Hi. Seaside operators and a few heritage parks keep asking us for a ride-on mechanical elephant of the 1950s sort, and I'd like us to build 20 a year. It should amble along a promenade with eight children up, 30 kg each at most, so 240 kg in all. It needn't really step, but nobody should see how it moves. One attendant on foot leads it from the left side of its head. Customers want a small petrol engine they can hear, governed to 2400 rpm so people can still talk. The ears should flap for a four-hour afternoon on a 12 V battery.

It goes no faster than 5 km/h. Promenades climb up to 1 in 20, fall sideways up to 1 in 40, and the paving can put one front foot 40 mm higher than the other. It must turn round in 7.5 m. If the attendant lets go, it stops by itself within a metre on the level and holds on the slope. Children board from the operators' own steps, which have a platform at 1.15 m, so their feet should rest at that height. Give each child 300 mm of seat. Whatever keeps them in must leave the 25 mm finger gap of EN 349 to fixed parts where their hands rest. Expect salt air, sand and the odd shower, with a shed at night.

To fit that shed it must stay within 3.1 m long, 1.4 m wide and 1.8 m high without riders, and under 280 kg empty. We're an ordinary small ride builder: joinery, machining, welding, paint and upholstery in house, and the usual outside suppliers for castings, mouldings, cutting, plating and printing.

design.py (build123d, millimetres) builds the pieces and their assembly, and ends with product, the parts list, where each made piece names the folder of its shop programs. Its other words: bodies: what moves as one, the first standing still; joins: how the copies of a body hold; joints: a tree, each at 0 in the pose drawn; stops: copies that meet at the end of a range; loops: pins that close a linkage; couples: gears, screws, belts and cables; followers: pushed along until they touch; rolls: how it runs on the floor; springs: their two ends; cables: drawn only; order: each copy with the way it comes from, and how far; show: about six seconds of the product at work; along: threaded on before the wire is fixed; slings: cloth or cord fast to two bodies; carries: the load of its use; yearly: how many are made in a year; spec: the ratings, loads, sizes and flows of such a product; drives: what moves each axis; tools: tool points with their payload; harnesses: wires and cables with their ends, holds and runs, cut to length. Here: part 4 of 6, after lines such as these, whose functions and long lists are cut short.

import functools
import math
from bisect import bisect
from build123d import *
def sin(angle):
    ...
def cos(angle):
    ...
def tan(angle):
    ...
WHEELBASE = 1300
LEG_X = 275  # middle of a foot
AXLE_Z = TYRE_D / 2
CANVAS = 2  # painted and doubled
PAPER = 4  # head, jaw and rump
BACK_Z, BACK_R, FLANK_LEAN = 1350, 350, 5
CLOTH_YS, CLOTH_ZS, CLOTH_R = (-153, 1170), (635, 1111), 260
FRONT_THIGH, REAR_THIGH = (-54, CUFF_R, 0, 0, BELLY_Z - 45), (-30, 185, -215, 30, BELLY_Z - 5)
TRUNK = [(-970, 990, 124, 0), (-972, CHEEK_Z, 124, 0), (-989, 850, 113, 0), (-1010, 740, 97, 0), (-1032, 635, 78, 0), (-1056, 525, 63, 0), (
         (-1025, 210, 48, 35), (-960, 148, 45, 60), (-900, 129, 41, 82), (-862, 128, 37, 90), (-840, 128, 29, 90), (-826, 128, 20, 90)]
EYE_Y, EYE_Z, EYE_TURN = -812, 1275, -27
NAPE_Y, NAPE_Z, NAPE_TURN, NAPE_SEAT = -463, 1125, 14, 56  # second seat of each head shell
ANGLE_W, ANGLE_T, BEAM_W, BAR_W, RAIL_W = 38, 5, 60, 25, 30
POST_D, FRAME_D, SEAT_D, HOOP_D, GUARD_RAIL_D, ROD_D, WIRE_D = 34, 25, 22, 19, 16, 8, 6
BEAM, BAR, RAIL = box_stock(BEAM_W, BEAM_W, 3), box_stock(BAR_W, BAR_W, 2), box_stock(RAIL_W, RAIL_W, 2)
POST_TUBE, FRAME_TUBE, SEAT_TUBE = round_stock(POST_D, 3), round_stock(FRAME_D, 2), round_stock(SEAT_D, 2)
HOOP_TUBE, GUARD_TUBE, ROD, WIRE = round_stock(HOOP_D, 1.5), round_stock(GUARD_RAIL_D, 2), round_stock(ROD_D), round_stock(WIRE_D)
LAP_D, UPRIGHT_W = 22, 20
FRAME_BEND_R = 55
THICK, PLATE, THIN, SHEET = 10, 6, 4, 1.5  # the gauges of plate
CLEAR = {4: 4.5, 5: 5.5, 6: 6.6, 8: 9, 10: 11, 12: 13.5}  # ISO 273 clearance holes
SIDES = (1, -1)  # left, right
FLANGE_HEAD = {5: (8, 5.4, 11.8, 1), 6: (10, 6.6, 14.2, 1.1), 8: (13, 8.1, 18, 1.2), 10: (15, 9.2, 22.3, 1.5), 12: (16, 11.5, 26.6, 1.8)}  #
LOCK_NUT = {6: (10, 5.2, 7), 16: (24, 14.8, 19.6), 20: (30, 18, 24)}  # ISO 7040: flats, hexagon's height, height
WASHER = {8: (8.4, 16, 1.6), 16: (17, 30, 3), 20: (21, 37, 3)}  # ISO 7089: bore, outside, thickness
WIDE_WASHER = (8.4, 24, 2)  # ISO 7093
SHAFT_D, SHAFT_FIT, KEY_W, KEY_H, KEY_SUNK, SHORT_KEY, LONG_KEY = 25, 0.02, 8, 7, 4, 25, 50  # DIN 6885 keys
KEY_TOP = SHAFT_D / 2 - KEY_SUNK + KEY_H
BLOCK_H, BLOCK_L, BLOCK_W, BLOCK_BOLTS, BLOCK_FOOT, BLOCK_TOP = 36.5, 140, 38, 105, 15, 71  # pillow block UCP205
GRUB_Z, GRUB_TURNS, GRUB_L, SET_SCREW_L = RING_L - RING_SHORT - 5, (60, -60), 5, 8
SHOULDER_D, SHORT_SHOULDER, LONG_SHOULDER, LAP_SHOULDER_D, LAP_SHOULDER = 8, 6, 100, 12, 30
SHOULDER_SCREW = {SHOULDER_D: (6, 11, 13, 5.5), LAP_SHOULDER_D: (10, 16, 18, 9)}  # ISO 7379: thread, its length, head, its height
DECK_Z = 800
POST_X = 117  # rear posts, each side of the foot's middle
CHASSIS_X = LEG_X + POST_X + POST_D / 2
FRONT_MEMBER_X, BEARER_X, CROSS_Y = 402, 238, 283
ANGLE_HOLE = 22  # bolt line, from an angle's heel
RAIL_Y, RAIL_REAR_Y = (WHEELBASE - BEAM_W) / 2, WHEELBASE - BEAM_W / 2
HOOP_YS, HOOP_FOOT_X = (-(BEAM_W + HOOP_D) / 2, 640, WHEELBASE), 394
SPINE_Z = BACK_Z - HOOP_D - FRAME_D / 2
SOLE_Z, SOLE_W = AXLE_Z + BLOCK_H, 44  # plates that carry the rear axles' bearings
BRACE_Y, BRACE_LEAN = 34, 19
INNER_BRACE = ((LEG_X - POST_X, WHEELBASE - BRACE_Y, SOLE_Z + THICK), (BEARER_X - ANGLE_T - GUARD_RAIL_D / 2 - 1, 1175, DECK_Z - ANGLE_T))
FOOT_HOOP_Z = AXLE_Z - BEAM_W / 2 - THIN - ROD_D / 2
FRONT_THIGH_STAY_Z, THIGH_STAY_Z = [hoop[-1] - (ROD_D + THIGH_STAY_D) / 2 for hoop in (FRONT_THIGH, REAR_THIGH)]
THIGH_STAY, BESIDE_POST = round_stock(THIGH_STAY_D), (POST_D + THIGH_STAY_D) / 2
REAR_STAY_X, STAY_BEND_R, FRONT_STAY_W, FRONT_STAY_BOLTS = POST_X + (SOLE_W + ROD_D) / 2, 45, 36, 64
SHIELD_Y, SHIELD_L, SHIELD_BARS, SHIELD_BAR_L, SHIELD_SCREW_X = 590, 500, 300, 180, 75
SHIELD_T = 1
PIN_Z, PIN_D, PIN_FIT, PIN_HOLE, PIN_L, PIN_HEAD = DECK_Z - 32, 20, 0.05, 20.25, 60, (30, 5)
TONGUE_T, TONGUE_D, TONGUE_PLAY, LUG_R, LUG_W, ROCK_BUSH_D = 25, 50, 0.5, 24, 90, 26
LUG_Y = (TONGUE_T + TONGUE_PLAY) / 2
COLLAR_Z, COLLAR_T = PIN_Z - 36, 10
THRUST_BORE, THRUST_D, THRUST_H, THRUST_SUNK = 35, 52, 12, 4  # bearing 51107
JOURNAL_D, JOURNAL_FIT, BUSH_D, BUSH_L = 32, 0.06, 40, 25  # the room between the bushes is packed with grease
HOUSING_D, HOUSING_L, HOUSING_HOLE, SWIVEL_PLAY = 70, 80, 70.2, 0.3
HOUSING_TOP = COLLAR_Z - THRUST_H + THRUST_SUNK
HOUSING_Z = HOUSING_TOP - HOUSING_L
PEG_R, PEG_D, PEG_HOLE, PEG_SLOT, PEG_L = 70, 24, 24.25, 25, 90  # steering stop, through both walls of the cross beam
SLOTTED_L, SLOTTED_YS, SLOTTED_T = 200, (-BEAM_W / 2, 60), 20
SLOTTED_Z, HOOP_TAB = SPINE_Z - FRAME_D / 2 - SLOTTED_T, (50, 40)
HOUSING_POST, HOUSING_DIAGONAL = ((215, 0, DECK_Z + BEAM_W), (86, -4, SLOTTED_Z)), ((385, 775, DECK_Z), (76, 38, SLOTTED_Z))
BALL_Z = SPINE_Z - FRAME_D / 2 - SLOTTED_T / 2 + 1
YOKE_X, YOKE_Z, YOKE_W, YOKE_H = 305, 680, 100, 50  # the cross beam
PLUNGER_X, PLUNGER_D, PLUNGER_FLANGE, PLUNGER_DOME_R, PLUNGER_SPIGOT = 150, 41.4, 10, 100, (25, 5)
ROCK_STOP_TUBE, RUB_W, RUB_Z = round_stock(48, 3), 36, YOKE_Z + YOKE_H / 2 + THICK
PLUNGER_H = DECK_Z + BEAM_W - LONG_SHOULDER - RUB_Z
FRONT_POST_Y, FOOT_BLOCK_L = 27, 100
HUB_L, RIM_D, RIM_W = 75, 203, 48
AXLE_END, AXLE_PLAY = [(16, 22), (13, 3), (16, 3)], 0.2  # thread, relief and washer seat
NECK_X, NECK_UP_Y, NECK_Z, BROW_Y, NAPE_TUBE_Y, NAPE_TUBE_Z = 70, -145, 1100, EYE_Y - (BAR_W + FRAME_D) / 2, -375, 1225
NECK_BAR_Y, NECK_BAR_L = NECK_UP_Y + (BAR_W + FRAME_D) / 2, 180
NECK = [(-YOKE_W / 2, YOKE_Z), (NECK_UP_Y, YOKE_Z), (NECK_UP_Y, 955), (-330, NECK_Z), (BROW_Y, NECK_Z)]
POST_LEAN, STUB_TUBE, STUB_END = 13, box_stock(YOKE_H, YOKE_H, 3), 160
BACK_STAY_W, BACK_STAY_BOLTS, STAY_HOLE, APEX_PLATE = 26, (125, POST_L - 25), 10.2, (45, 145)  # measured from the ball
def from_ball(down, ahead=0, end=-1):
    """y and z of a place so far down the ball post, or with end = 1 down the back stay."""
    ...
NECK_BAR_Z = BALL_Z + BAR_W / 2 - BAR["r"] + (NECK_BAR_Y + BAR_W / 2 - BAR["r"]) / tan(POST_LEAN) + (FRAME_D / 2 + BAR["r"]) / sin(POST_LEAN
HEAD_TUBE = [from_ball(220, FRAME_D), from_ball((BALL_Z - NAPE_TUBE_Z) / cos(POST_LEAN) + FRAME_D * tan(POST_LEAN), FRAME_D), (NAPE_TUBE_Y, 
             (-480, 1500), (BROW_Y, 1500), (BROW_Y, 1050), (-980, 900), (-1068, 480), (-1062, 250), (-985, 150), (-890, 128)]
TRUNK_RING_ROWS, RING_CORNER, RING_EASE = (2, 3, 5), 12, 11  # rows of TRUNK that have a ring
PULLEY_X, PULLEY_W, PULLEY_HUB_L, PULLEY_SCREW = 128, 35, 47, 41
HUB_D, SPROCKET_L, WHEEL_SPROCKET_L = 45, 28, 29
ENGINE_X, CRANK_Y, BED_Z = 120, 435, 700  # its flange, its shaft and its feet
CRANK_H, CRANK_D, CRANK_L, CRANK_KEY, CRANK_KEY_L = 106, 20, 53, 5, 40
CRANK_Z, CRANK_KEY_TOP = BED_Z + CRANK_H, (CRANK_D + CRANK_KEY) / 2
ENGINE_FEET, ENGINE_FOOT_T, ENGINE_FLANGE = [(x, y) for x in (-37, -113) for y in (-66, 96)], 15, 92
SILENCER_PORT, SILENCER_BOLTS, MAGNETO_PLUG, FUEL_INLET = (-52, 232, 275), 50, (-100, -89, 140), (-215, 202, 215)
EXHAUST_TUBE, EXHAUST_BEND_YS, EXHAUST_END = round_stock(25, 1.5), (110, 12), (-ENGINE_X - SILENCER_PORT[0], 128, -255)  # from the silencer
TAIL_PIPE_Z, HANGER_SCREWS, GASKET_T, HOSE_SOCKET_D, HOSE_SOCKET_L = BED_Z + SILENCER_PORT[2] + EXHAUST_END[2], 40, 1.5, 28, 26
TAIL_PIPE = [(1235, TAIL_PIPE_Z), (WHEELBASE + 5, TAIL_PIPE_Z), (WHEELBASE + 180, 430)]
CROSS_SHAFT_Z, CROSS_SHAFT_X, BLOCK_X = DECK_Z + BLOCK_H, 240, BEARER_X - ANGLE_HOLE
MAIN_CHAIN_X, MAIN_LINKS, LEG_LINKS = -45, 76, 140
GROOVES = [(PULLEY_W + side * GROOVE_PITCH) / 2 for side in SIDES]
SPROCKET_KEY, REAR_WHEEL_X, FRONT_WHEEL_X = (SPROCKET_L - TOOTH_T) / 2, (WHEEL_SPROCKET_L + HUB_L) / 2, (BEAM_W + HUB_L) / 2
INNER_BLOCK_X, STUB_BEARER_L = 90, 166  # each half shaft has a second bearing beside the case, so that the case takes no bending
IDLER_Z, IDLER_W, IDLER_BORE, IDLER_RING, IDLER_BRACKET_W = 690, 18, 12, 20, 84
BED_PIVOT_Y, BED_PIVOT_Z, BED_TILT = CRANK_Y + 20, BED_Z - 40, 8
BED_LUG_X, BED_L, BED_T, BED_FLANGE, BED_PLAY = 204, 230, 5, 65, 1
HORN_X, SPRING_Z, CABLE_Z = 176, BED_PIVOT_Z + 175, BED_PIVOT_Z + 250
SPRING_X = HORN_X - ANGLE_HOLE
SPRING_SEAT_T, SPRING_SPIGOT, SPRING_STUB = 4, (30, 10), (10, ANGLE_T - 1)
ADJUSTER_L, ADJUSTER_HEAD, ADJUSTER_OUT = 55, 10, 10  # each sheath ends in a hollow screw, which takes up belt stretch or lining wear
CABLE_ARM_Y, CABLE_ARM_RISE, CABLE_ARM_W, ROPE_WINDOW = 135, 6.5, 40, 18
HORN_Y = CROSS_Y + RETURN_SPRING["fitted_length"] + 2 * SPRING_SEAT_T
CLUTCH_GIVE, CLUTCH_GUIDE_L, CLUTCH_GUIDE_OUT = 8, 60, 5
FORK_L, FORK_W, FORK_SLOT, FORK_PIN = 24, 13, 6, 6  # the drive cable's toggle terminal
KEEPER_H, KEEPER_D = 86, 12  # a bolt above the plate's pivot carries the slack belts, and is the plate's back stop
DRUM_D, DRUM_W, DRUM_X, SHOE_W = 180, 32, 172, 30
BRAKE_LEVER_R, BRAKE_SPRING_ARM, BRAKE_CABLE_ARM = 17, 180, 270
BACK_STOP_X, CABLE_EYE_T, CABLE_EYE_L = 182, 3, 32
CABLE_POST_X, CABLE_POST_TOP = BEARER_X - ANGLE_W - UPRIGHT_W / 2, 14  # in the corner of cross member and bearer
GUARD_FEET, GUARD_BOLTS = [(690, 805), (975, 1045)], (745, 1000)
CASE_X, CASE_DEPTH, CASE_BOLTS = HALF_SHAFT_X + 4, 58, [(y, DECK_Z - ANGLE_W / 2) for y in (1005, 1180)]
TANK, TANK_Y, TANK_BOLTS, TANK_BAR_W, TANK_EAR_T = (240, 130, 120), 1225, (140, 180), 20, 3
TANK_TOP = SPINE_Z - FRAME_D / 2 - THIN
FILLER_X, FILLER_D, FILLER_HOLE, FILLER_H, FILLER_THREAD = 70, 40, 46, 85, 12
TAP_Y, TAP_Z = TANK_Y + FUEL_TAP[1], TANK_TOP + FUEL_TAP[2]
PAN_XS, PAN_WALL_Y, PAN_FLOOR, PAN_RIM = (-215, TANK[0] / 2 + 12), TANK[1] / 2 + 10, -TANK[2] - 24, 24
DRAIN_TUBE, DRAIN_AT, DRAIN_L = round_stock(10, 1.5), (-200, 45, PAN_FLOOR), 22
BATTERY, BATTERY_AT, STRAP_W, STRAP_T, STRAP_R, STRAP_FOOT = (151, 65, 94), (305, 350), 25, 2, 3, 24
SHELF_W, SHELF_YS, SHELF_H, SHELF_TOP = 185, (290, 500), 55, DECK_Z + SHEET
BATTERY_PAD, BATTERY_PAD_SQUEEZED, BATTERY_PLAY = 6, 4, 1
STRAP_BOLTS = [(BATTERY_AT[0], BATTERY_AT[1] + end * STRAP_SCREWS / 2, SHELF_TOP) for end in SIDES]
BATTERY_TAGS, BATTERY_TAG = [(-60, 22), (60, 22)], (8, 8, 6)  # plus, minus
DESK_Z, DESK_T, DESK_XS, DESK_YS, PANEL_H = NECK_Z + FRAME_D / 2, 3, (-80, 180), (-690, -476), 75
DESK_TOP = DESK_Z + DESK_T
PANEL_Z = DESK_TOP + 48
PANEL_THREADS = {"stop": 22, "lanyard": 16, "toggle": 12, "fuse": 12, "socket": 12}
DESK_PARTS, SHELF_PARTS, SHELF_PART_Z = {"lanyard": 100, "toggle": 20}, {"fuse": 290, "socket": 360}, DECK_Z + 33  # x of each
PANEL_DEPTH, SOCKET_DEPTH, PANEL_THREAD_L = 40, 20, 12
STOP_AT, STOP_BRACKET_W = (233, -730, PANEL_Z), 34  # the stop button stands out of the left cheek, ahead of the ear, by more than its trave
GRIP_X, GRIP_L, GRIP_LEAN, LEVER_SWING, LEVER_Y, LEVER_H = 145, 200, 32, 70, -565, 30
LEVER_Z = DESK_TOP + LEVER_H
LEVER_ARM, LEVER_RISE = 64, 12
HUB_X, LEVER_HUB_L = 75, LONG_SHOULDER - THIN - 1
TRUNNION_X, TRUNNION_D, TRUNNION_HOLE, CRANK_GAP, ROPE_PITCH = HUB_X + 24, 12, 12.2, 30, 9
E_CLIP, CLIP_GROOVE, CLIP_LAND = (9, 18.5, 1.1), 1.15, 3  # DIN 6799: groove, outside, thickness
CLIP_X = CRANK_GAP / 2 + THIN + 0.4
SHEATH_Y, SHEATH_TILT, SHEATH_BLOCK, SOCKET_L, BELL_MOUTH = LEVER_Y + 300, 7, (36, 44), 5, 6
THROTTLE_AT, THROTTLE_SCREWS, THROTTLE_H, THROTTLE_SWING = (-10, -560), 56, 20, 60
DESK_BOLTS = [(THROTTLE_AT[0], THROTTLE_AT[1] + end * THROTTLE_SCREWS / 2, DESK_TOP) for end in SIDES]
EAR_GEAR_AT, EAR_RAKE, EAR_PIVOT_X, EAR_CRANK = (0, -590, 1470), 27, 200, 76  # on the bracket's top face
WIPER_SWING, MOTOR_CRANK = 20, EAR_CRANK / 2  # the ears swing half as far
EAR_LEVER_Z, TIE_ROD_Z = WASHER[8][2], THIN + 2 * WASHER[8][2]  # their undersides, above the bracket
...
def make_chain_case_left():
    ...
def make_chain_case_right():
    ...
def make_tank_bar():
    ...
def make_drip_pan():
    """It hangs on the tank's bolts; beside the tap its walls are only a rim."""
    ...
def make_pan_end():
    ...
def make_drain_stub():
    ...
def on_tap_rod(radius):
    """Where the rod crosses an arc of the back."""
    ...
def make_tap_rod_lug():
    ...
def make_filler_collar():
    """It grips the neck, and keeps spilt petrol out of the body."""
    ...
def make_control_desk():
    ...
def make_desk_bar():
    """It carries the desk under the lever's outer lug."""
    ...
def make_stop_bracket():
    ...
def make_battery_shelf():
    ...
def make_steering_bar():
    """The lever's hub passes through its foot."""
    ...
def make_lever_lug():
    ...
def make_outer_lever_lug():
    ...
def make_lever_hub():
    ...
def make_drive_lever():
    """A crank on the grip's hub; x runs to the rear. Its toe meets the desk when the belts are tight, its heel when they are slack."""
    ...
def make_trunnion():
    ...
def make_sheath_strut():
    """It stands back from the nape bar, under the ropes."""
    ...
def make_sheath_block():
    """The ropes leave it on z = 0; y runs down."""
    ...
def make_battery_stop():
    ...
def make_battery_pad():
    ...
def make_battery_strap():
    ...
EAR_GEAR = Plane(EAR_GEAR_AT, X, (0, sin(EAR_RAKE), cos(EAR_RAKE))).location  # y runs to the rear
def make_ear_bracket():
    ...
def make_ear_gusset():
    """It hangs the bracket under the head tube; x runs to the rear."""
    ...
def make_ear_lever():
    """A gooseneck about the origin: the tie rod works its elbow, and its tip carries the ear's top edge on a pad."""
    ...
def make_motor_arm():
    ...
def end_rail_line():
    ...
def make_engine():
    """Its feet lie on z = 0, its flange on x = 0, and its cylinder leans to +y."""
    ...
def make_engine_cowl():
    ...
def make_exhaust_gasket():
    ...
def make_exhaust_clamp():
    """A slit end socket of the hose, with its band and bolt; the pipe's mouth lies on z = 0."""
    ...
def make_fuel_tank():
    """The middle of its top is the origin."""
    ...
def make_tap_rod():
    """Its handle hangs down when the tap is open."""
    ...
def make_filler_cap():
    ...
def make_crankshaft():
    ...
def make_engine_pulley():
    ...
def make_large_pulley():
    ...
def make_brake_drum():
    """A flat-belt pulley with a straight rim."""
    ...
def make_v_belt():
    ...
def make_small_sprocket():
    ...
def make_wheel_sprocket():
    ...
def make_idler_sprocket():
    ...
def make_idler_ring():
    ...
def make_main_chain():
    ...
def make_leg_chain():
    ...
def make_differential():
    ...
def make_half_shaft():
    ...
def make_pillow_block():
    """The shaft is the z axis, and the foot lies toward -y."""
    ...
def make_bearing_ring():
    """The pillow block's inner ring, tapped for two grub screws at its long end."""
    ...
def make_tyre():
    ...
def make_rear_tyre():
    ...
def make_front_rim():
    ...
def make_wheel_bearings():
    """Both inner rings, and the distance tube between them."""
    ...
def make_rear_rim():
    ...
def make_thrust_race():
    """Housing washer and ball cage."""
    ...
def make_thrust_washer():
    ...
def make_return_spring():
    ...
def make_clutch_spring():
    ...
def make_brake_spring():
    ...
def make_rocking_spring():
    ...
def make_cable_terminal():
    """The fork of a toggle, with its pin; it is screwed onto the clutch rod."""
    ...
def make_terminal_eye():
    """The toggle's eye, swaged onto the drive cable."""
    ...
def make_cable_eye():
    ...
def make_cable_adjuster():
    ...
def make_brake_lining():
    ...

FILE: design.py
def make_wiper_motor():
    """Its mounting face lies on z = 0, the shaft is the z axis."""
    with BuildPart() as motor:
        with BuildSketch():
            RectangleRounded(WIPER_SCREWS + 20, 46, 14)
        extrude(amount=-32)
        with Locations((0, 0, -32)):
            Cylinder(26, WIPER_L - 32, align=DOWN)
        drill(WIPER_SHAFT + 2.1, 24, -Z, (0, 0, 0))
        drill(5, 10, -Z, *[(side * WIPER_SCREWS / 2, 0, 0) for side in SIDES])
    return motor.part


def make_wiper_shaft():
    seat = THIN + WASHER[8][2]
    with BuildPart() as shaft:
        add(stepped([(WIPER_SHAFT + 2, 22 + seat), (WIPER_SHAFT, THIN - 0.3), (6, 9)], -22, edge=0.5))
        with Locations(*[(side * WIPER_FLATS, 0, seat) for side in SIDES]):
            Box(WIPER_FLATS, WIPER_SHAFT, THIN, align=UP, mode=Mode.SUBTRACT)
    return shaft.part


def make_battery():
    with BuildPart() as battery:
        Box(*BATTERY, align=UP)
        chamfer(battery.edges().group_by(Axis.Z)[-1], 2)
        with Locations(*[(x, y, BATTERY[2]) for x, y in BATTERY_TAGS]):
            Box(*BATTERY_TAG, align=UP)
    return battery.part


def panel_part(name, front, back):
    """Its collar seats on z = 0; the body passes through the panel, and a hexagon nut draws it tight."""
    thread = PANEL_THREADS[name]
    return stepped([(thread - 0.5, back - PANEL_THREAD_L), (thread, PANEL_THREAD_L), *front], -back, edge=1.5)


def make_stop_button():
    return panel_part("stop", [(29.5, 11), (18, 9), (40, 16)], PANEL_DEPTH)


def make_lanyard_switch():
    return panel_part("lanyard", [(26, 8), (10, 4), (22, 7)], PANEL_DEPTH)


def make_ear_switch():
    return panel_part("toggle", [(17, 4), (5, 12), (14, 8)], PANEL_DEPTH)


def make_fuse_holder():
    return panel_part("fuse", [(17, 3), (14, 10)], PANEL_DEPTH)


def make_charging_socket():
    with BuildPart() as socket:
        add(panel_part("socket", [(15, 3)], SOCKET_DEPTH))
        add(Pos(0, 0, -7) * ring(2.5, 5.7, 10), mode=Mode.SUBTRACT)  # for a barrel plug 5.5 x 2.5
    return socket.part


def hexagon(flats, height, bore=0):
    with BuildPart() as nut:
        with BuildSketch():
            RegularPolygon(flats / 2, 6, major_radius=False)
            if bore:
                Circle(bore / 2, mode=Mode.SUBTRACT)
        extrude(amount=height)
    return nut.part


def make_stop_button_nut():
    return hexagon(27, 4, PANEL_THREADS["stop"])


def make_lanyard_switch_nut():
    return hexagon(20, 4, PANEL_THREADS["lanyard"])


def make_panel_nut():
    return hexagon(15, 3, PANEL_THREADS["fuse"])


def make_throttle_base():
    with BuildPart() as base:
        with BuildSketch():
            SlotCenterToCenter(THROTTLE_SCREWS, 16, rotation=90)
            with GridLocations(0, THROTTLE_SCREWS, 1, 2):
                Circle(CLEAR[5] / 2, mode=Mode.SUBTRACT)
        extrude(amount=DESK_T)
        Cylinder(20, THROTTLE_H, align=UP)
        drill(10.1, 15, -Z, (0, 0, THROTTLE_H))
    return base.part


def make_throttle_lever():
    with BuildPart() as lever:
        Cylinder(5, 15, align=DOWN)
        Cylinder(16, 4, align=UP)
        Box(55, 10, 4, align=(Align.MIN, Align.CENTER, Align.MIN))
        with Locations((55, 0, 0)):
            Cylinder(8, 40, align=UP)
    return lever.part


def make_lock_body():
    """An index plunger; its hexagon seats on z = 0."""
    with BuildPart() as body:
        add(stepped([(LOCK_THREAD, LOCK_L + 1)], -LOCK_L))
        add(hexagon(*LOCK_HEX))
        Hole(LOCK_PIN / 2 + 0.03, FAR)
    return body.part


def make_lock_pin():
    (knob_d, knob_h), seat = LOCK_KNOB, LOCK_HEX[1]
    with BuildPart() as pin:
        add(stepped([(LOCK_PIN, LOCK_TRAVEL + LOCK_L + seat), (0.6 * knob_d, knob_h)], -LOCK_L - LOCK_TRAVEL))
        with Locations((0, 0, seat + knob_h)):
            Cylinder(knob_d / 2, knob_h / 2, align=DOWN)
        fillet(pin.edges().filter_by(GeomType.CIRCLE).group_by(SortBy.RADIUS)[-1], 5)
    return pin.part


def make_friction_washer():
    return ring(LAP_HOLE, LAP_BOSS_D, FRICTION_T)


def make_disc_spring():
    """As fitted; its outer edge stands on z = 0."""
    with BuildPart() as disc:
        with BuildSketch(Plane.XZ):
            Polygon((LAP_BOSS_D / 2, 0), (LAP_BOSS_D / 2, DISC_T), (LAP_HOLE / 2, DISC_FITTED), (LAP_HOLE / 2, DISC_FITTED - DISC_T), align=None)
        revolve(axis=Axis.Z)
    return disc.part


def plug(stock, rib=PLUG_RIB):
    """A ribbed end plug; its cap lies on the tube's end, z = 0."""
    with BuildPart() as cap:
        end = profile(stock).face()
        bore = end.inner_wires()[0]
        extrude(Face(end.outer_wire()), PLUG_CAP, dir=Z)
        chamfer(cap.edges().group_by(Axis.Z)[-1], PLUG_CAP / 2)
        extrude(Face(bore), PLUG_L, dir=-Z)
        for depth in PLUG_RIB_DEPTHS:
            extrude(Pos(0, 0, -depth) * Face(bore.offset_2d(rib)), 1, dir=-Z)
    return cap.part


def make_frame_plug():
    return plug(FRAME_TUBE)


def make_guard_plug():
    return plug(GUARD_TUBE)


def make_rail_plug():
    return plug(RAIL, RAIL_PLUG_RIB)


# ---------------------------------------------------------------- fasteners
def flange_head(d, height):
    flats, _, flange, edge = FLANGE_HEAD[d]
    with BuildPart() as head:
        add(hexagon(flats, height))
        Cylinder(flange / 2, edge, align=UP)
    return head.part


def flange_bolt(d, length):
    with BuildPart() as bolt:
        add(flange_head(d, FLANGE_HEAD[d][1]))
        Cylinder(d / 2, length, align=DOWN)
    return bolt.part


def flange_nut(d):
    with BuildPart() as nut:
        add(flange_head(d, d))
        Hole(d / 2, FAR)
    return nut.part


def lock_nut(d):
    flats, body, height = LOCK_NUT[d]
    with BuildPart() as nut:
        add(hexagon(flats, body))
        Cylinder(0.46 * flats, height, align=UP)
        Hole(d / 2, FAR)
    return nut.part


def round_head_screw(d, length, head_d, head_h):
    with BuildPart() as screw:
        Cylinder(head_d / 2, head_h, align=UP)
        chamfer(screw.edges().group_by(Axis.Z)[-1], 0.6 * head_h)
        add(Pos(0, 0, head_h / 3) * hexagon(0.6 * d, head_h), mode=Mode.SUBTRACT)
        Cylinder(d / 2, length, align=DOWN)
    return screw.part


def shoulder_screw(length, d=SHOULDER_D):
    """The shoulder's foot lies on z = 0."""
    thread_d, thread_l, *head = SHOULDER_SCREW[d]
    with BuildPart() as screw:
        add(stepped([(thread_d, thread_l), (d, length), head], -thread_l, edge=0.5))
        add(Pos(0, 0, length + d / 4) * hexagon(d / 2, d), mode=Mode.SUBTRACT)
    return screw.part


def key(length, width=KEY_W, height=KEY_H, top=KEY_TOP):
    """It lies on the +x side of a shaft along z."""
    with BuildPart() as feather:
        with BuildSketch(Plane.YZ.offset(top)):
            SlotOverall(length, width, rotation=90)
        extrude(amount=-height)
    return feather.part


def headless_screw(length):
    with BuildPart() as screw:
        add(stepped([(6, length)], -length, edge=0.6))
        add(Pos(0, 0, -2) * hexagon(3, 2), mode=Mode.SUBTRACT)
    return screw.part


def make_set_screw():
    return headless_screw(SET_SCREW_L)


def make_grub_screw():
    return headless_screw(GRUB_L)


def make_split_pin():
    """Opened behind a 20 mm pin whose axis is the y axis."""
    with BuildPart() as pin:
        with BuildSketch(Plane.XZ):
            with Locations((0, PIN_D / 2 + 5)):
                Circle(4.5)
            Rectangle(3.2, PIN_D + 3)
            with Locations((0, PIN_D / 2 + 5)):
                Circle(2.5, mode=Mode.SUBTRACT)
            with Locations((0, -PIN_D / 2 - 0.8)):
                for turn in (-25, -155):
                    Rectangle(12, 1.6, rotation=turn, align=(Align.MIN, Align.CENTER))
        extrude(amount=1.6, both=True)
    return pin.part


def make_trunnion_clip():
    """Its mouth opens toward +x."""
    with BuildPart() as clip:
        add(ring(*E_CLIP))
        Box(E_CLIP[1], 0.83 * E_CLIP[0], FAR, align=(Align.MIN, Align.CENTER, Align.CENTER), mode=Mode.SUBTRACT)
    return clip.part


def make_bolt_m5x12():
    return flange_bolt(5, 12)


def make_bolt_m6x16():
    return flange_bolt(6, 16)


def make_bolt_m8x30():
    return flange_bolt(8, 30)


def make_bolt_m10x25():
    return flange_bolt(10, 25)


def make_bolt_m10x35():
    return flange_bolt(10, 35)


def make_bolt_m12x60():
    return flange_bolt(12, 60)


def make_bolt_m12x80():
    return flange_bolt(KEEPER_D, 80)


def make_bolt_m12x90():
    return flange_bolt(12, 90)


def make_nut_m5():
    return flange_nut(5)


def make_nut_m6():
    return flange_nut(6)


def make_nut_m8():
    return flange_nut(8)


def make_nut_m10():
    return flange_nut(10)


def make_nut_m12():
    return flange_nut(12)


def make_pivot_nut():
    return lock_nut(6)


def make_axle_nut():
    return lock_nut(16)


def make_swivel_nut():
    return lock_nut(20)


def make_pivot_washer():
    return ring(*WASHER[8])


def make_axle_washer():
    return ring(*WASHER[16])


def make_pin_washer():
    return ring(*WASHER[20])


def make_wide_washer():
    return ring(*WIDE_WASHER)


def make_board_bolt():
    return round_head_screw(6, 40, 13.6, 3.3)


def make_board_screw():
    return round_head_screw(4.2, 38, 8, 3.4)


def make_tapping_screw():
    return round_head_screw(4.8, 13, 9.1, 3.9)


def make_pivot_screw():
    return shoulder_screw(SHORT_SHOULDER)


def make_lap_bar_screw():
    return shoulder_screw(LAP_SHOULDER, LAP_SHOULDER_D)


def make_long_shoulder_screw():
    return shoulder_screw(LONG_SHOULDER)


def make_short_key():
    return key(SHORT_KEY)


def make_long_key():
    return key(LONG_KEY)


def make_crank_key():
    return key(CRANK_KEY_L, CRANK_KEY, CRANK_KEY, CRANK_KEY_TOP)


# ---------------------------------------------------------------- places
def at(origin, x_dir=X, z_dir=Z):
    return Location(Plane(origin, x_dir, z_dir))


def across(x, y, z, turn=0, way=1):
    """For what lies across the elephant: z runs to the left or right, and x is turned up from the rear."""
    return at((x, y, z), (0, cos(turn), sin(turn)), way * X)


def aimed(place, target):
    """Across the elephant, with x toward the target."""
    way = Vector(target) - Vector(place)
    return across(*place, math.degrees(math.atan2(way.Z, way.Y)))


def behind(depth):
    """From a bolt's head to its nut."""
    return at((0, 0, -depth), X, -Z)


def radial(z, radius, turn=0):
    return Rot(0, 0, turn) * at((radius, 0, z), Y, X)


def tube_ends(path):
    return [Location(Plane(path @ end, z_dir=(2 * end - 1) * (path % end))) for end in (0, 1)]


def on_trunk_tube(z):
    high, low = next((Vector(0, *a), Vector(0, *b)) for a, b in zip(HEAD_TUBE, HEAD_TUBE[1:]) if a[1] > z > b[1])
    return at(low + (high - low) * (z - low.Z) / (high.Z - low.Z), X, high - low)


def shell_seat(point, turn, side):
    return at((side * point[0], *point[1:]), (-sin(turn), side * cos(turn), 0), (side * cos(turn), sin(turn), 0))


def leaning(ends, side):
    """A strut's foot; x points the way that it leans."""
    foot, head = [Vector(side * x, y, z) for x, y, z in ends]
    along = head - foot
    return at(foot, Z.cross(along).cross(along), along)


def round_lap_pivot(side, radius, turn, out):
    """A place behind the seat, turned outward from above a lap bar's pivot; z runs to the rear, and y toward the shut bar."""
    return at((side * (LAP_X + radius * sin(turn)), BENCH_Y + out, LAP_Z + radius * cos(turn)), (sin(LAP_LEAN), 0, -side * cos(LAP_LEAN)), Y)


PAIRS = [(side, end) for side in SIDES for end in SIDES]
FEET = [Pos(side * LEG_X, y, 0) for y in (0, WHEELBASE) for side in SIDES]
FRONT_WHEELS = [across(side * LEG_X + end * FRONT_WHEEL_X, 0, AXLE_Z, way=end) for side, end in PAIRS]
REAR_AXLES = [across(side * LEG_X, WHEELBASE, AXLE_Z, AXLE_TURN) for side in SIDES]
REAR_WHEELS = [across(side * LEG_X + end * REAR_WHEEL_X, WHEELBASE, AXLE_Z, AXLE_TURN, end) for side, end in PAIRS]
HALF_SHAFTS = [across(0, DIFF_Y, CROSS_SHAFT_Z, HALF_SHAFT_TURN, side) for side in SIDES]
IDLERS = [across(side * LEG_X, IDLER_Y, IDLER_Z, IDLER_TURN, side) for side in SIDES]
SMALL_SPROCKETS = [shaft * Pos(0, 0, LEG_X) for shaft in HALF_SHAFTS] + [across(MAIN_CHAIN_X, COUNTER_Y, CROSS_SHAFT_Z, COUNTER_TURN)]
COUNTER_PULLEY, CRANK_PULLEY = across(PULLEY_X, COUNTER_Y, CROSS_SHAFT_Z, COUNTER_TURN), across(PULLEY_X, CRANK_Y, CRANK_Z, 90)
DRUMS = [across(side * (DRUM_X + DRUM_W / 2), DIFF_Y, CROSS_SHAFT_Z, HALF_SHAFT_TURN, -side) for side in SIDES]
BEARINGS = [across(side * LEG_X + end * POST_X, WHEELBASE, AXLE_Z, 90 + 90 * end, end) for side, end in PAIRS]
BEARINGS += [across(side * x, y, CROSS_SHAFT_Z, 90 - 90 * side, side) for x, y in ((BLOCK_X, DIFF_Y), (BLOCK_X, COUNTER_Y), (INNER_BLOCK_X, DIFF_Y)) for side in SIDES]
BEARING_BOLTS = [bearing * at((end * BLOCK_BOLTS / 2, BLOCK_FOOT - BLOCK_H, 0), X, Y) for bearing in BEARINGS for end in SIDES]
SET_SCREWS = [hub * radial(SPROCKET_L / 2, KEY_TOP + SET_SCREW_L) for hub in SMALL_SPROCKETS]
SET_SCREWS += [hub * radial(PULLEY_SCREW, top + SET_SCREW_L) for hub, top in ((COUNTER_PULLEY, KEY_TOP), (CRANK_PULLEY, CRANK_KEY_TOP), *((drum, KEY_TOP) for drum in DRUMS))]
ENGINE, BED = Pos(ENGINE_X, CRANK_Y, BED_Z), Pos(0, BED_PIVOT_Y, BED_PIVOT_Z)
ENGINE_BOLTS = [ENGINE * Pos(x, y) * behind(BED_T) for x, y in ENGINE_FEET]
PORT = ENGINE * at(SILENCER_PORT, X, Y)
HOSE_ENDS = [ENGINE * Pos(SILENCER_PORT) * at(EXHAUST_END, Z, Y), at((0, *TAIL_PIPE[0]), -Z, -Y)]
BRAKES = [across(side * DRUM_X, BRAKE_Y, BRAKE_Z) for side in SIDES]
BRAKE_STUDS = [across(side * (BEARER_X - ANGLE_T), BRAKE_Y, BRAKE_Z, way=-side) for side in SIDES]
LEVER_EYES = [across(side * (DRUM_X + PLATE / 2), BRAKE_Y, BRAKE_CABLE_Z, 180, side) for side in SIDES]
CASE_BOSSES = [across(side * CASE_X, y, z, way=side) for side in SIDES for y, z in CASE_BOLTS]
TANK_AT, HANGER = Pos(0, TANK_Y, TANK_TOP), at((0, RAIL_REAR_Y, TAIL_PIPE_Z), X, -Y)
ADJUSTER_SEATS = [at((SPRING_X, CABLE_ARM_Y, CABLE_Z + CABLE_ARM_RISE), X, -Y), *(at((side * CABLE_POST_X, CROSS_Y, BRAKE_CABLE_Z), X, -Y) for side in SIDES)]
ADJUSTERS = [seat * Pos(0, 0, ADJUSTER_OUT) for seat in ADJUSTER_SEATS]
CLUTCH_ROD = at((SPRING_X, HORN_Y - CLUTCH_GUIDE_OUT - CLUTCH_GIVE, CABLE_Z), X, Y)
# Trunnion and toggle eye stay in line with their ropes, from driving to let go.
TRUNNION, SLACK_TRUNNION = [aimed((TRUNNION_X, LEVER_Y - LEVER_ARM * cos(rise), LEVER_Z + LEVER_ARM * sin(rise)), (0, SHEATH_Y, LEVER_Z)) for rise in (LEVER_RISE, LEVER_RISE + LEVER_SWING)]
TOGGLE, SLACK_TOGGLE = [aimed((BED * Rot(-tilt, 0, 0) * BED.inverse() * CLUTCH_ROD * behind(FORK_L - give)).position, (ADJUSTERS[0] * behind(ADJUSTER_L)).position)
                        for tilt, give in ((0, 0), (BED_TILT, CLUTCH_GIVE))]
TRUNNION_SWING = LEVER_SWING - TRUNNION.x_axis.angle_between(SLACK_TRUNNION.x_axis)
TOGGLE_SWING = BED_TILT + TOGGLE.x_axis.angle_between(SLACK_TOGGLE.x_axis)
SHEATH_STOP = at((TRUNNION_X, SHEATH_Y, LEVER_Z), X, (0, cos(SHEATH_TILT), -sin(SHEATH_TILT)))
PLUNGERS = [Pos(side * PLUNGER_X, 0, RUB_Z) for side in SIDES]
BALL = at((0, 0, BALL_Z), (0, cos(POST_LEAN), -sin(POST_LEAN)), (0, sin(POST_LEAN), cos(POST_LEAN)))
STAY_BOLTS = [across(PLATE / 2 + THICK, *from_ball(down, end=1)) for down in BACK_STAY_BOLTS]
LEVER_PIVOT, GRIP = across(HUB_X, LEVER_Y, LEVER_Z), Pos(GRIP_X, LEVER_Y, LEVER_Z) * Rot(GRIP_LEAN, 0, 0)
KEEPER = BED * across(BED_LUG_X + PLATE, 0, KEEPER_H)
SPRING_SEATS = [at((SPRING_X, CROSS_Y, SPRING_Z), X, Y), at((SPRING_X, HORN_Y, SPRING_Z), X, -Y)]
ROCKING_PIN = at((0, -LUG_Y - THICK, PIN_Z), X, Y)
TRUNK_RING_PLACES = [on_trunk_tube(TRUNK[row][1]) for row in TRUNK_RING_ROWS]
FRONT_STAYS = [foot * Pos(0, 0, FOOT_HOOP_Z + ROD_D / 2) for foot in FEET[:2]]
FRONT_SLEEVES = [at((side * LEG_X, 0, 0), side * X) for side in SIDES]  # the right leg wears the left one's panels turned round
SHIELD_AT = Pos(0, SHIELD_Y, SPINE_Z - FRAME_D / 2 - BAR_W)
PANEL = {"stop": across(*STOP_AT), **{name: at((x, DESK_YS[0], PANEL_Z), X, Y) for name, x in DESK_PARTS.items()},
         **{name: at((x, SHELF_YS[1], SHELF_PART_Z), X, Y) for name, x in SHELF_PARTS.items()}}
WIPER = EAR_GEAR * Pos(WIPER_X, 0, -THIN)
PIVOTS = [EAR_GEAR * Pos(side * EAR_PIVOT_X, y, z) for y, z in ((0, 0), (EAR_CRANK, EAR_LEVER_Z + THIN)) for side in SIDES] + [EAR_GEAR * Pos(WIPER_X, MOTOR_CRANK, EAR_LEVER_Z + THIN)]
EAR_AXIS = EAR_GEAR.z_axis.direction
EYES = [shell_seat(EYE_POINT, EYE_TURN, side) * Pos(0, 0, PAPER) for side in SIDES]
SEAT_FEET = [at((side * SEAT_FOOT_X, RAIL_Y - end * SEAT_POSTS / 2, DECK_Z), end * X) for side, end in PAIRS]
SEAT_BOLTS = [foot * Pos(0, SEAT_FOOT_BOLT, PLATE) for foot in SEAT_FEET]
SEAT_POST_LEANS = [at((0, 0, PLATE), (side * cos(SEAT_POST_LEAN), 0, -sin(SEAT_POST_LEAN)), (side * sin(SEAT_POST_LEAN), 0, cos(SEAT_POST_LEAN))) for side, _ in PAIRS]
SHINS = [at((side * HEEL_X, 0, HEEL_Z), (side * sin(SHIN_SLOPE), 0, cos(SHIN_SLOPE)), (-side * cos(SHIN_SLOPE), 0, sin(SHIN_SLOPE))) for side in SIDES]
SHIN_BOARDS = [shin * at((SEAT_D / 2, 0, SHIN_BOLT), Z, X) for shin in SHINS]
FOOTBOARDS = [Pos(side * FOOTBOARD_X, 0, HEEL_Z + SEAT_D / 2) for side in SIDES]
BOLT_LINES = [Pos(side * SEAT_BOLT_X, 0, SEAT_Z - PLY) for side in SIDES] + FOOTBOARDS + SHIN_BOARDS
BOARD_SEATS = [(Pos(0, y, 0) * line, ply) for line, ply in zip(BOLT_LINES, [PLY] * 4 + [SHIN_PLY] * 2) for y in FRAME_STATIONS]
BOARD_BOLTS = [seat * Pos(0, 0, ply) for seat, ply in BOARD_SEATS]
PANEL_BOLTS = [at((side * UPRIGHT_X, BENCH_Y + end * (END_PANEL_OUT - PLY), z), X, -end * Y) for end, side in PAIRS for z in END_PANEL_SCREW_ZS]
BOARD_SCREWS = [Pos(0, BENCH_Y + y, SEAT_Z) * behind(PLY) for y in BACKREST_SCREW_YS]
BOARD_SCREWS += [at((0, BENCH_Y + end * END_PANEL_OUT, z), X, end * Y) for end in SIDES for z in END_PANEL_SCREW_ZS]
LAP_PIVOTS = [at((side * LAP_X, BENCH_Y + end * (BENCH_L / 2 + LAP_BOSS_L), LAP_Z), X, end * Y) for end, side in PAIRS]
DISC_SPRINGS = [pivot * Pos(0, 0, FRICTION_T + LAP_HUB_L + k // 2 * DISC_FITTED + (k + 1) // 2 * DISC_T) * (behind(-DISC_FITTED) if k // 2 % 2 else Pos())
                for k in range(DISCS) for pivot in LAP_PIVOTS]  # each pair lies nested, and every other pair is turned over
LOCKS = [round_lap_pivot(side, LOCK_R, LOCK_TURNS[0], LAP_OUT + THICK / 2) for side in SIDES]
CLOTHS = [at((side * (SEAT_RAIL_X + RAIL_W / 2), sum(CLOTH_YS) / 2, CLOTH_ZS[1]), side * Y, side * X) for side in SIDES]

TAPPING_SCREWS = [cloth * Pos(y - sum(CLOTH_YS) / 2, SEAT_RAIL_Z - CLOTH_ZS[1], CANVAS) for cloth in CLOTHS for y in CLOTH_SCREW_YS]
TAPPING_SCREWS += [SHIELD_AT * Pos(side * SHIELD_SCREW_X, end * SHIELD_BARS / 2) * behind(SHIELD_T) for side, end in PAIRS]
FRAME_PLUGS = [at((side * NECK_X, *NECK[-1]), X, -Y) for side in SIDES] + tube_ends(centre_line(HEAD_TUBE, FRAME_BEND_R))[1:] + [GRIP * Pos(0, 0, GRIP_L)]
LAP_BARS = [Pos(side * LAP_X, BENCH_Y, LAP_Z) * Rot(0, -side * LAP_LEAN, 0) for side in SIDES]
END_RAILS = [Pos(0, BENCH_Y + end * END_RAIL_OUT, 0) for end in SIDES]
GUARD_PLUGS = [rail * end for rail in END_RAILS for end in tube_ends(end_rail_line())]
M5_BOLTS = [Pos(place) * Pos(0, 0, under) for places, under in ((STRAP_BOLTS, STRAP_T), (DESK_BOLTS, DESK_T)) for place in places] + [WIPER * Pos(side * WIPER_SCREWS / 2, 0, THIN) for side in SIDES]
M5_BOLTS += [HANGER * Pos(side * HANGER_SCREWS / 2, DECK_Z - BEAM_W / 2 - TAIL_PIPE_Z, THIN) for side in SIDES]
M6_BOLTS = {
    "stays": [stay * Pos(0, end * FRONT_STAY_BOLTS / 2) * behind(0) for stay in FRONT_STAYS for end in SIDES],
    "exhaust": [PORT * Pos(side * SILENCER_BOLTS / 2, 0, GASKET_T + THIN) for side in SIDES],
    "guards": [Pos(side * BLOCK_X, y, DECK_Z + 2 * SHEET) for side in SIDES for y in GUARD_BOLTS],
    "post": [SPRING_SEATS[0] * behind(ANGLE_T)],
    "horn": [SPRING_SEATS[1] * behind(ANGLE_T)],
    "levers": [eye * Pos(0, 0, CABLE_EYE_T) for eye in LEVER_EYES],
    "cases": [boss * Pos(0, 0, SHEET) for boss in CASE_BOSSES],
    "tank": [TANK_AT * Pos(side * TANK_BOLTS[0] / 2, end * TANK_BOLTS[1] / 2) * behind(TANK_EAR_T + SHEET) for side, end in PAIRS],
}
M6_GRIPS = {"stays": THIN + BEAM["wall"], "guards": 2 * SHEET + ANGLE_T, "levers": CABLE_EYE_T + PLATE, "tank": SHEET + TANK_EAR_T + THIN}
M6_NUTS = {
    "boards": [seat * behind(SEAT_D) for seat, _ in BOARD_SEATS],
    **{use: [bolt * behind(grip) for bolt in M6_BOLTS[use]] for use, grip in M6_GRIPS.items()},
    "panels": [bolt * behind(PLY + UPRIGHT_W) for bolt in PANEL_BOLTS],
    "adjusters": [nut for seat, grip in zip(ADJUSTER_SEATS, (BED_T, UPRIGHT_W, UPRIGHT_W)) for nut in (seat, seat * behind(grip))],
}

if __name__ == "__main__":
    assembly = Compound(children=[
        *([at((side * CHASSIS_X, RAIL_Y, DECK_Z), -side * X, -side * Y) for side in SIDES] * make_side_rail()),  # Side rail
        across(0, 0, DECK_Z + BEAM_W / 2) * make_front_member(),  # Front member-1
        across(0, WHEELBASE, DECK_Z - BEAM_W / 2) * make_rear_beam(),  # Rear beam-1
        across(0, CROSS_Y, DECK_Z - ANGLE_T, 180) * make_cross_member(),  # Cross member-1
        at((BEARER_X, 0, DECK_Z), -X, -Y) * make_bearer_left(),  # Bearer left-1
        at((-BEARER_X, 0, DECK_Z), X, Y) * make_bearer_right(),  # Bearer right-1
        at((INNER_BLOCK_X + ANGLE_HOLE, 0, DECK_Z), -X, -Y) * make_stub_bearer_left(),  # Stub bearer left-1
        at((-INNER_BLOCK_X - ANGLE_HOLE, 0, DECK_Z), X, Y) * make_stub_bearer_right(),  # Stub bearer right-1
        *([at((0, end * LUG_Y, PIN_Z), -end * X, end * Y) for end in SIDES] * make_rocking_lug()),  # Rocking lug
        *([Pos(side * PLUNGER_X, 0, DECK_Z) for side in SIDES] * make_rocking_stop()),  # Rocking stop
        *(PLUNGERS * make_plunger()),  # Plunger
        *([plunger * Pos(0, 0, PLUNGER_H - PLUNGER_SPIGOT[1]) for plunger in PLUNGERS] * make_rocking_spring()),  # Rocking spring
        *([BED * at((side * BED_LUG_X, 0, 0), side * Y, side * X) for side in SIDES] * make_engine_lug()),  # Engine lug
        *([across(side * (BEARER_X + PLATE / 2) - PLATE / 2, IDLER_Y, IDLER_Z) for side in SIDES] * make_idler_bracket()),  # Idler bracket
        *([Pos(side * LEG_X + end * POST_X, WHEELBASE, SOLE_Z + THICK) for side, end in PAIRS] * make_rear_post()),  # Rear post
        *([Pos(side * LEG_X + end * POST_X, WHEELBASE, SOLE_Z) for side, end in PAIRS] * make_sole_plate()),  # Sole plate
        *([Pos(side * (LEG_X + POST_X), WHEELBASE - BRACE_Y, SOLE_Z + THICK) * Rot(BRACE_LEAN, 0, -90) for side in SIDES] * make_leg_brace()),  # Leg brace
        *([leaning(INNER_BRACE, side) for side in SIDES] * make_inner_leg_brace()),  # Inner leg brace
        *([Pos(side * LEG_X + end * REAR_STAY_X, WHEELBASE, FOOT_HOOP_Z + ROD_D / 2) for side, end in PAIRS] * make_rear_stay()),  # Rear stay
        *([*(foot * Pos(0, 0, FOOT_HOOP_Z) for foot in FEET), *(Pos(side * (LEG_X + FRONT_THIGH[0]), 0, FRONT_THIGH[-1]) for side in SIDES)] * make_foot_hoop()),  # Foot hoop
        *([at((side * (LEG_X - BESIDE_POST), 0, FRONT_THIGH_STAY_Z), X, Y) for side in SIDES] * make_front_thigh_stay()),  # Front thigh stay
        *([Pos(side * (LEG_X + REAR_THIGH[0]), WHEELBASE, REAR_THIGH[-1]) for side in SIDES] * make_thigh_hoop()),  # Thigh hoop
        *([across(side * (LEG_X + REAR_THIGH[0]), WHEELBASE + BESIDE_POST, THIGH_STAY_Z) for side in SIDES] * make_rear_thigh_stay()),  # Rear thigh stay
        *([across(side * LEG_X, WHEELBASE - BRACE_Y - (THIGH_STAY_Z - SOLE_Z - THICK) * tan(BRACE_LEAN), THIGH_STAY_Z, way=side) for side in SIDES] * make_thigh_stub()),  # Thigh stub
        *([Pos(0, y, 0) for y in HOOP_YS] * make_body_hoop()),  # Body hoop
        Pos() * make_spine(),  # Spine-1
        Pos(0, 0, SPINE_Z - FRAME_D / 2) * make_slotted_housing(),  # Slotted housing-1
        *([leaning(HOUSING_POST, side) for side in SIDES] * make_housing_post()),  # Housing post
        *([leaning(HOUSING_DIAGONAL, side) for side in SIDES] * make_housing_diagonal()),  # Housing diagonal
        at((0, SLOTTED_YS[0], SLOTTED_Z + SLOTTED_T + HOOP_TAB[1] / 2), X, Y) * make_hoop_tab(),  # Hoop tab-1
        *([SHIELD_AT * across(0, end * SHIELD_BARS / 2, BAR_W / 2, -90) for end in SIDES] * make_shield_bar()),  # Shield bar
        SHIELD_AT * make_heat_shield(),  # Heat shield-1
        at((HORN_X, CROSS_Y, CABLE_Z), -X) * make_spring_post(),  # Spring post-1
        Pos(0, 0, CABLE_Z + CABLE_ARM_RISE) * make_cable_arm(),  # Cable arm-1
        *([Pos(side * CABLE_POST_X, CROSS_Y + UPRIGHT_W / 2, BRAKE_CABLE_Z) for side in SIDES] * make_cable_post()),  # Cable post

        Pos(0, 0, COLLAR_Z) * make_swivel_pin(),  # Swivel pin-1
        at((0, -TONGUE_T / 2, PIN_Z), X, Y) * make_rocking_bush(),  # Rocking bush-1
        ROCKING_PIN * make_rocking_pin(),  # Rocking pin-1
        Pos(0, 0, COLLAR_Z + (COLLAR_T - PLATE) / 2) * make_lock_sector(),  # Lock sector-1
        Pos(PEG_R, 0, YOKE_Z - YOKE_H / 2) * make_stop_peg(),  # Stop peg-1
        Pos(0, 0, HOUSING_TOP) * make_swivel_housing(),  # Swivel housing-1
        *([Pos(0, 0, HOUSING_TOP - THRUST_SUNK - BUSH_L - 1), Pos(0, 0, HOUSING_Z)] * make_swivel_bush()),  # Swivel bush
        Pos(0, 0, COLLAR_Z - THRUST_H) * make_thrust_race(),  # Thrust race-1
        Pos(0, 0, COLLAR_Z) * behind(0) * make_thrust_washer(),  # Thrust washer-1
        Pos(0, 0, HOUSING_TOP) * make_felt_ring(),  # Felt ring-1
        Pos(0, 0, HOUSING_Z) * behind(SWIVEL_PLAY) * make_swivel_washer(),  # Swivel washer-1
        Pos(0, 0, HOUSING_Z) * behind(SWIVEL_PLAY + PLATE) * make_swivel_nut(),  # Swivel nut-1
        BALL * make_ball_end(),  # Ball end-1

        across(0, 0, YOKE_Z, 90) * make_cross_beam(),  # Cross beam-1
        *([Pos(side * LEG_X, end * FRONT_POST_Y, AXLE_Z + BEAM_W / 2) for side, end in PAIRS] * make_front_post()),  # Front post
        *([at((side * LEG_X, 0, AXLE_Z), X, Y) for side in SIDES] * make_foot_block()),  # Foot block
        *([across(side * LEG_X, 0, AXLE_Z) for side in SIDES] * make_front_axle()),  # Front axle
        *(FRONT_STAYS * make_front_stay()),  # Front stay
        *(FRONT_WHEELS * make_front_rim()),  # Front rim
        *(FRONT_WHEELS * make_wheel_bearings()),  # Wheel bearings
        *([wheel * Pos(0, 0, HUB_L / 2 + AXLE_PLAY) for wheel in FRONT_WHEELS] * make_axle_washer()),  # Axle washer
        *([wheel * Pos(0, 0, HUB_L / 2 + AXLE_PLAY + WASHER[16][2]) for wheel in FRONT_WHEELS] * make_axle_nut()),  # Axle nut
        *([Pos(side * NECK_X, 0, 0) for side in SIDES] * make_neck_tube()),  # Neck tube
        *([across(0, NECK_BAR_Y, NECK_BAR_Z), across(0, EYE_Y, DESK_Z + BAR_W / 2)] * make_neck_bar()),  # Neck bar
        BALL * make_ball_post(),  # Ball post-1
        *([at((0, 0, YOKE_Z), X, end * Y) for end in SIDES] * make_beam_stub()),  # Beam stub
        across(-PLATE / 2, 0, 0) * make_apex_plate(),  # Apex plate-1
        STAY_BOLTS[1] * behind(THICK) * make_stay_lug(),  # Stay lug-1
        across(PLATE / 2, *from_ball(sum(BACK_STAY_BOLTS) / 2, end=1), 90 + POST_LEAN) * make_back_stay(),  # Back stay-1
        *([at((0, 0, RUB_Z - THICK), side * X) for side in SIDES] * make_rub_plate()),  # Rub plate
        Pos() * make_head_tube(),  # Head tube-1
        across(0, EYE_Y, EYE_Z) * make_brow_bar(),  # Brow bar-1
        across(0, NAPE_Y, NAPE_Z) * make_nape_bar(),  # Nape bar-1
        *([shell_seat(point, turn, side) * behind(0) for side in SIDES for point, turn, _, _ in SHELL_SEATS] * make_shell_pad()),  # Shell pad
        TRUNK_RING_PLACES[0] * make_upper_trunk_ring(),  # Upper trunk ring-1
        TRUNK_RING_PLACES[1] * make_middle_trunk_ring(),  # Middle trunk ring-1
        TRUNK_RING_PLACES[2] * make_lower_trunk_ring(),  # Lower trunk ring-1

        *(REAR_AXLES * make_rear_axle()),  # Rear axle
        *(REAR_AXLES * make_wheel_sprocket()),  # Wheel sprocket
        *(REAR_WHEELS * make_rear_rim()),  # Rear rim
        *(FRONT_WHEELS * make_tyre()),  # Tyre
        *(REAR_WHEELS * make_rear_tyre()),  # Rear tyre
        *([wheel * Pos(0, 0, HUB_L / 2) for wheel in REAR_WHEELS] * make_axle_spacer()),  # Axle spacer
        *(BEARINGS * make_pillow_block()),  # Pillow block
        *(BEARINGS * make_bearing_ring()),  # Bearing ring
        *([bearing * radial(GRUB_Z, (SHAFT_D - SHAFT_FIT) / 2 + GRUB_L, turn) for bearing in BEARINGS for turn in GRUB_TURNS] * make_grub_screw()),  # Grub screw
        across(0, DIFF_Y, CROSS_SHAFT_Z, CROWN_TURN) * make_differential(),  # Differential-1
        *(HALF_SHAFTS * make_half_shaft()),  # Half shaft
        across(0, COUNTER_Y, CROSS_SHAFT_Z, COUNTER_TURN) * make_countershaft(),  # Countershaft-1
        *(SMALL_SPROCKETS * make_small_sprocket()),  # Small sprocket
        *(IDLERS * make_idler_sprocket()),  # Idler sprocket
        *(IDLERS * make_idler_ring()),  # Idler ring
        *([idler * behind(IDLER_W / 2) for idler in IDLERS] * make_idler_spacer()),  # Idler spacer
        *([across(side * LEG_X, 0, 0) for side in SIDES] * make_leg_chain()),  # Leg chain
        across(MAIN_CHAIN_X, 0, 0) * make_main_chain(),  # Main chain-1
        COUNTER_PULLEY * make_large_pulley(),  # Large pulley-1
        CRANK_PULLEY * make_engine_pulley(),  # Engine pulley-1
        *([across(PULLEY_X + groove, 0, 0) for groove in GROOVES] * make_v_belt()),  # V belt
        Pos() * make_belt_guard(),  # Belt guard-1
        Pos() * make_chain_guard(),  # Chain guard-1
        Pos() * make_under_tray(),  # Under tray-1
        at((CASE_X + SHEET, 0, 0), -Y, -X) * make_chain_case_left(),  # Chain case left-1
        at((-CASE_X - SHEET, 0, 0), Y, X) * make_chain_case_right(),  # Chain case right-1
        *(CASE_BOSSES * make_case_boss()),  # Case boss

        BED * make_engine_plate(),  # Engine plate-1
        BED * across(0, 0, 0, 90) * make_plate_pivot(),  # Plate pivot-1
        at((HORN_X, HORN_Y, CABLE_Z), Y) * make_plate_horn(),  # Plate horn-1
        *(SPRING_SEATS * make_spring_seat()),  # Spring seat
        *(ADJUSTERS * make_cable_adjuster()),  # Cable adjuster
        CLUTCH_ROD * behind(0) * make_cable_terminal(),  # Cable terminal-1
        TOGGLE * make_terminal_eye(),  # Terminal eye-1
        CLUTCH_ROD * Pos(0, 0, CLUTCH_GIVE) * make_clutch_guide(),  # Clutch guide-1
        at((SPRING_X, HORN_Y + ANGLE_T, CABLE_Z), X, Y) * make_clutch_spring(),  # Clutch spring-1
        CLUTCH_ROD * Pos(0, 0, LONG_SHOULDER - WIDE_WASHER[2]) * make_wide_washer(),  # Wide washer-1
        at((SPRING_X, CROSS_Y + SPRING_SEAT_T, SPRING_Z), X, Y) * make_return_spring(),  # Return spring-1
        BED * across(BACK_STOP_X - THIN / 2, 0, 0) * make_back_stop(),  # Back stop-1
        *(DRUMS * make_brake_drum()),  # Brake drum
        *(BRAKE_STUDS * make_brake_stud()),  # Brake stud
        *([brake * Pos(0, 0, -PLATE / 2) for brake in BRAKES] * make_brake_lever()),  # Brake lever
        *([brake * Pos(SHOE_MIDDLE) for brake in BRAKES] * make_brake_shoe()),  # Brake shoe
        *([brake * Pos(SHOE_MIDDLE) for brake in BRAKES] * make_brake_lining()),  # Brake lining
        *([at((side * DRUM_X, BRAKE_SPRING_YS[0], BRAKE_Z + BRAKE_SPRING_ARM), X, Y) for side in SIDES] * make_brake_spring()),  # Brake spring
        *([across(side * DRUM_X - THIN / 2, BRAKE_SPRING_YS[1], BRAKE_Z + BRAKE_SPRING_ARM) for side in SIDES] * make_brake_post()),  # Brake post
        *(LEVER_EYES * make_cable_eye()),  # Cable eye
        ENGINE * make_engine(),  # Engine-1
        ENGINE * make_engine_cowl(),  # Engine cowl-1
        TANK_AT * make_fuel_tank(),  # Fuel tank-1
        Pos(0, TAP_Y, TAP_Z) * make_tap_rod(),  # Tap rod-1
        across(*(on_tap_rod(BACK_R - HOOP_D / 2) - X * THIN / 2), -90) * make_tap_rod_lug(),  # Tap rod lug-1
        TANK_AT * make_drip_pan(),  # Drip pan-1
        *([TANK_AT * at((x, 0, PAN_FLOOR), -side * Y, -side * X) for x, side in zip(PAN_XS, SIDES)] * make_pan_end()),  # Pan end
        TANK_AT * Pos(DRAIN_AT) * make_drain_stub(),  # Drain stub-1
        TANK_AT * Pos(FILLER_X, 0, FILLER_H) * make_filler_cap(),  # Filler cap-1
        Pos(FILLER_X, TANK_Y, BACK_Z + CANVAS) * make_filler_collar(),  # Filler collar-1
        *([TANK_AT * Pos(0, end * TANK_BOLTS[1] / 2) for end in SIDES] * make_tank_bar()),  # Tank bar
        across(ENGINE_X, CRANK_Y, CRANK_Z, 90) * make_crankshaft(),  # Crankshaft-1
        PORT * make_exhaust_gasket(),  # Exhaust gasket-1
        PORT * Pos(0, 0, GASKET_T) * make_exhaust_flange(),  # Exhaust flange-1
        *(HOSE_ENDS * make_exhaust_clamp()),  # Exhaust clamp
        ENGINE * at(SILENCER_PORT, (-EXHAUST_END[2], 0, EXHAUST_END[0]), (-EXHAUST_END[0], 0, -EXHAUST_END[2])) * make_exhaust_pipe(),  # Exhaust pipe-1
        Pos() * make_tail_pipe(),  # Tail pipe-1
        HANGER * make_pipe_hanger(),  # Pipe hanger-1

        Pos() * make_control_desk(),  # Control desk-1
        across(0, LEVER_Y, NECK_Z) * make_desk_bar(),  # Desk bar-1
        Pos(0, 0, PANEL_Z) * make_stop_bracket(),  # Stop bracket-1
        GRIP * make_steering_bar(),  # Steering bar-1
        LEVER_PIVOT * behind(0) * make_lever_lug(),  # Lever lug-1
        LEVER_PIVOT * behind(-LONG_SHOULDER) * make_outer_lever_lug(),  # Outer lever lug-1
        *([across(TRUNNION_X + (side * (CRANK_GAP + THIN) - THIN) / 2, LEVER_Y, LEVER_Z) for side in SIDES] * make_drive_lever()),  # Drive lever

        TRUNNION * make_trunnion(),  # Trunnion-1
        *([TRUNNION * at((0, 0, side * CLIP_X), X, side * Z) for side in SIDES] * make_trunnion_clip()),  # Trunnion clip
        at((TRUNNION_X, 0, NAPE_Z), Z, Y) * make_sheath_strut(),  # Sheath strut-1
        SHEATH_STOP * make_sheath_block(),  # Sheath block-1
        LEVER_PIVOT * Pos(0, 0, (LONG_SHOULDER - THIN - LEVER_HUB_L) / 2) * make_lever_hub(),  # Lever hub-1
        Pos(*THROTTLE_AT, DESK_TOP) * make_throttle_base(),  # Throttle base-1
        Pos(*THROTTLE_AT, DESK_TOP + THROTTLE_H) * make_throttle_lever(),  # Throttle lever-1
        Pos() * make_battery_shelf(),  # Battery shelf-1
        Pos(*BATTERY_AT, SHELF_TOP) * make_battery(),  # Battery-1
        Pos(*BATTERY_AT, SHELF_TOP + BATTERY[2] + BATTERY_PAD_SQUEEZED - BATTERY_PAD) * make_battery_pad(),  # Battery pad-1
        Pos(*BATTERY_AT, SHELF_TOP) * make_battery_strap(),  # Battery strap-1
        *([Pos(*BATTERY_AT, SHELF_TOP) * at((side * (BATTERY[0] + ROD_D + BATTERY_PLAY) / 2, 0, ROD_D / 2), X, Y) for side in SIDES] * make_battery_stop()),  # Battery stop
        PANEL["stop"] * make_stop_button(),  # Stop button-1
        PANEL["lanyard"] * make_lanyard_switch(),  # Lanyard switch-1
        PANEL["toggle"] * make_ear_switch(),  # Ear switch-1
        PANEL["fuse"] * make_fuse_holder(),  # Fuse holder-1
        PANEL["socket"] * make_charging_socket(),  # Charging socket-1
        PANEL["stop"] * behind(DESK_T) * make_stop_button_nut(),  # Stop button nut-1
        PANEL["lanyard"] * behind(DESK_T) * make_lanyard_switch_nut(),  # Lanyard switch nut-1
        *([PANEL["toggle"] * behind(DESK_T), *(PANEL[name] * behind(SHEET) for name in SHELF_PARTS)] * make_panel_nut()),  # Panel nut
        EAR_GEAR * Pos(0, 0, -THIN) * make_ear_bracket(),  # Ear bracket-1
        across(-PLATE / 2, *EAR_GEAR_AT[1:]) * make_ear_gusset(),  # Ear gusset-1
        WIPER * make_wiper_motor(),  # Wiper motor-1
        WIPER * make_wiper_shaft(),  # Wiper shaft-1
        EAR_GEAR * Pos(WIPER_X, 0, EAR_LEVER_Z) * make_motor_arm(),  # Motor arm-1
        *([EAR_GEAR * at((side * EAR_PIVOT_X, 0, EAR_LEVER_Z + (1 - side) * THIN / 2), side * X, side * Z) for side in SIDES] * make_ear_lever()),  # Ear lever
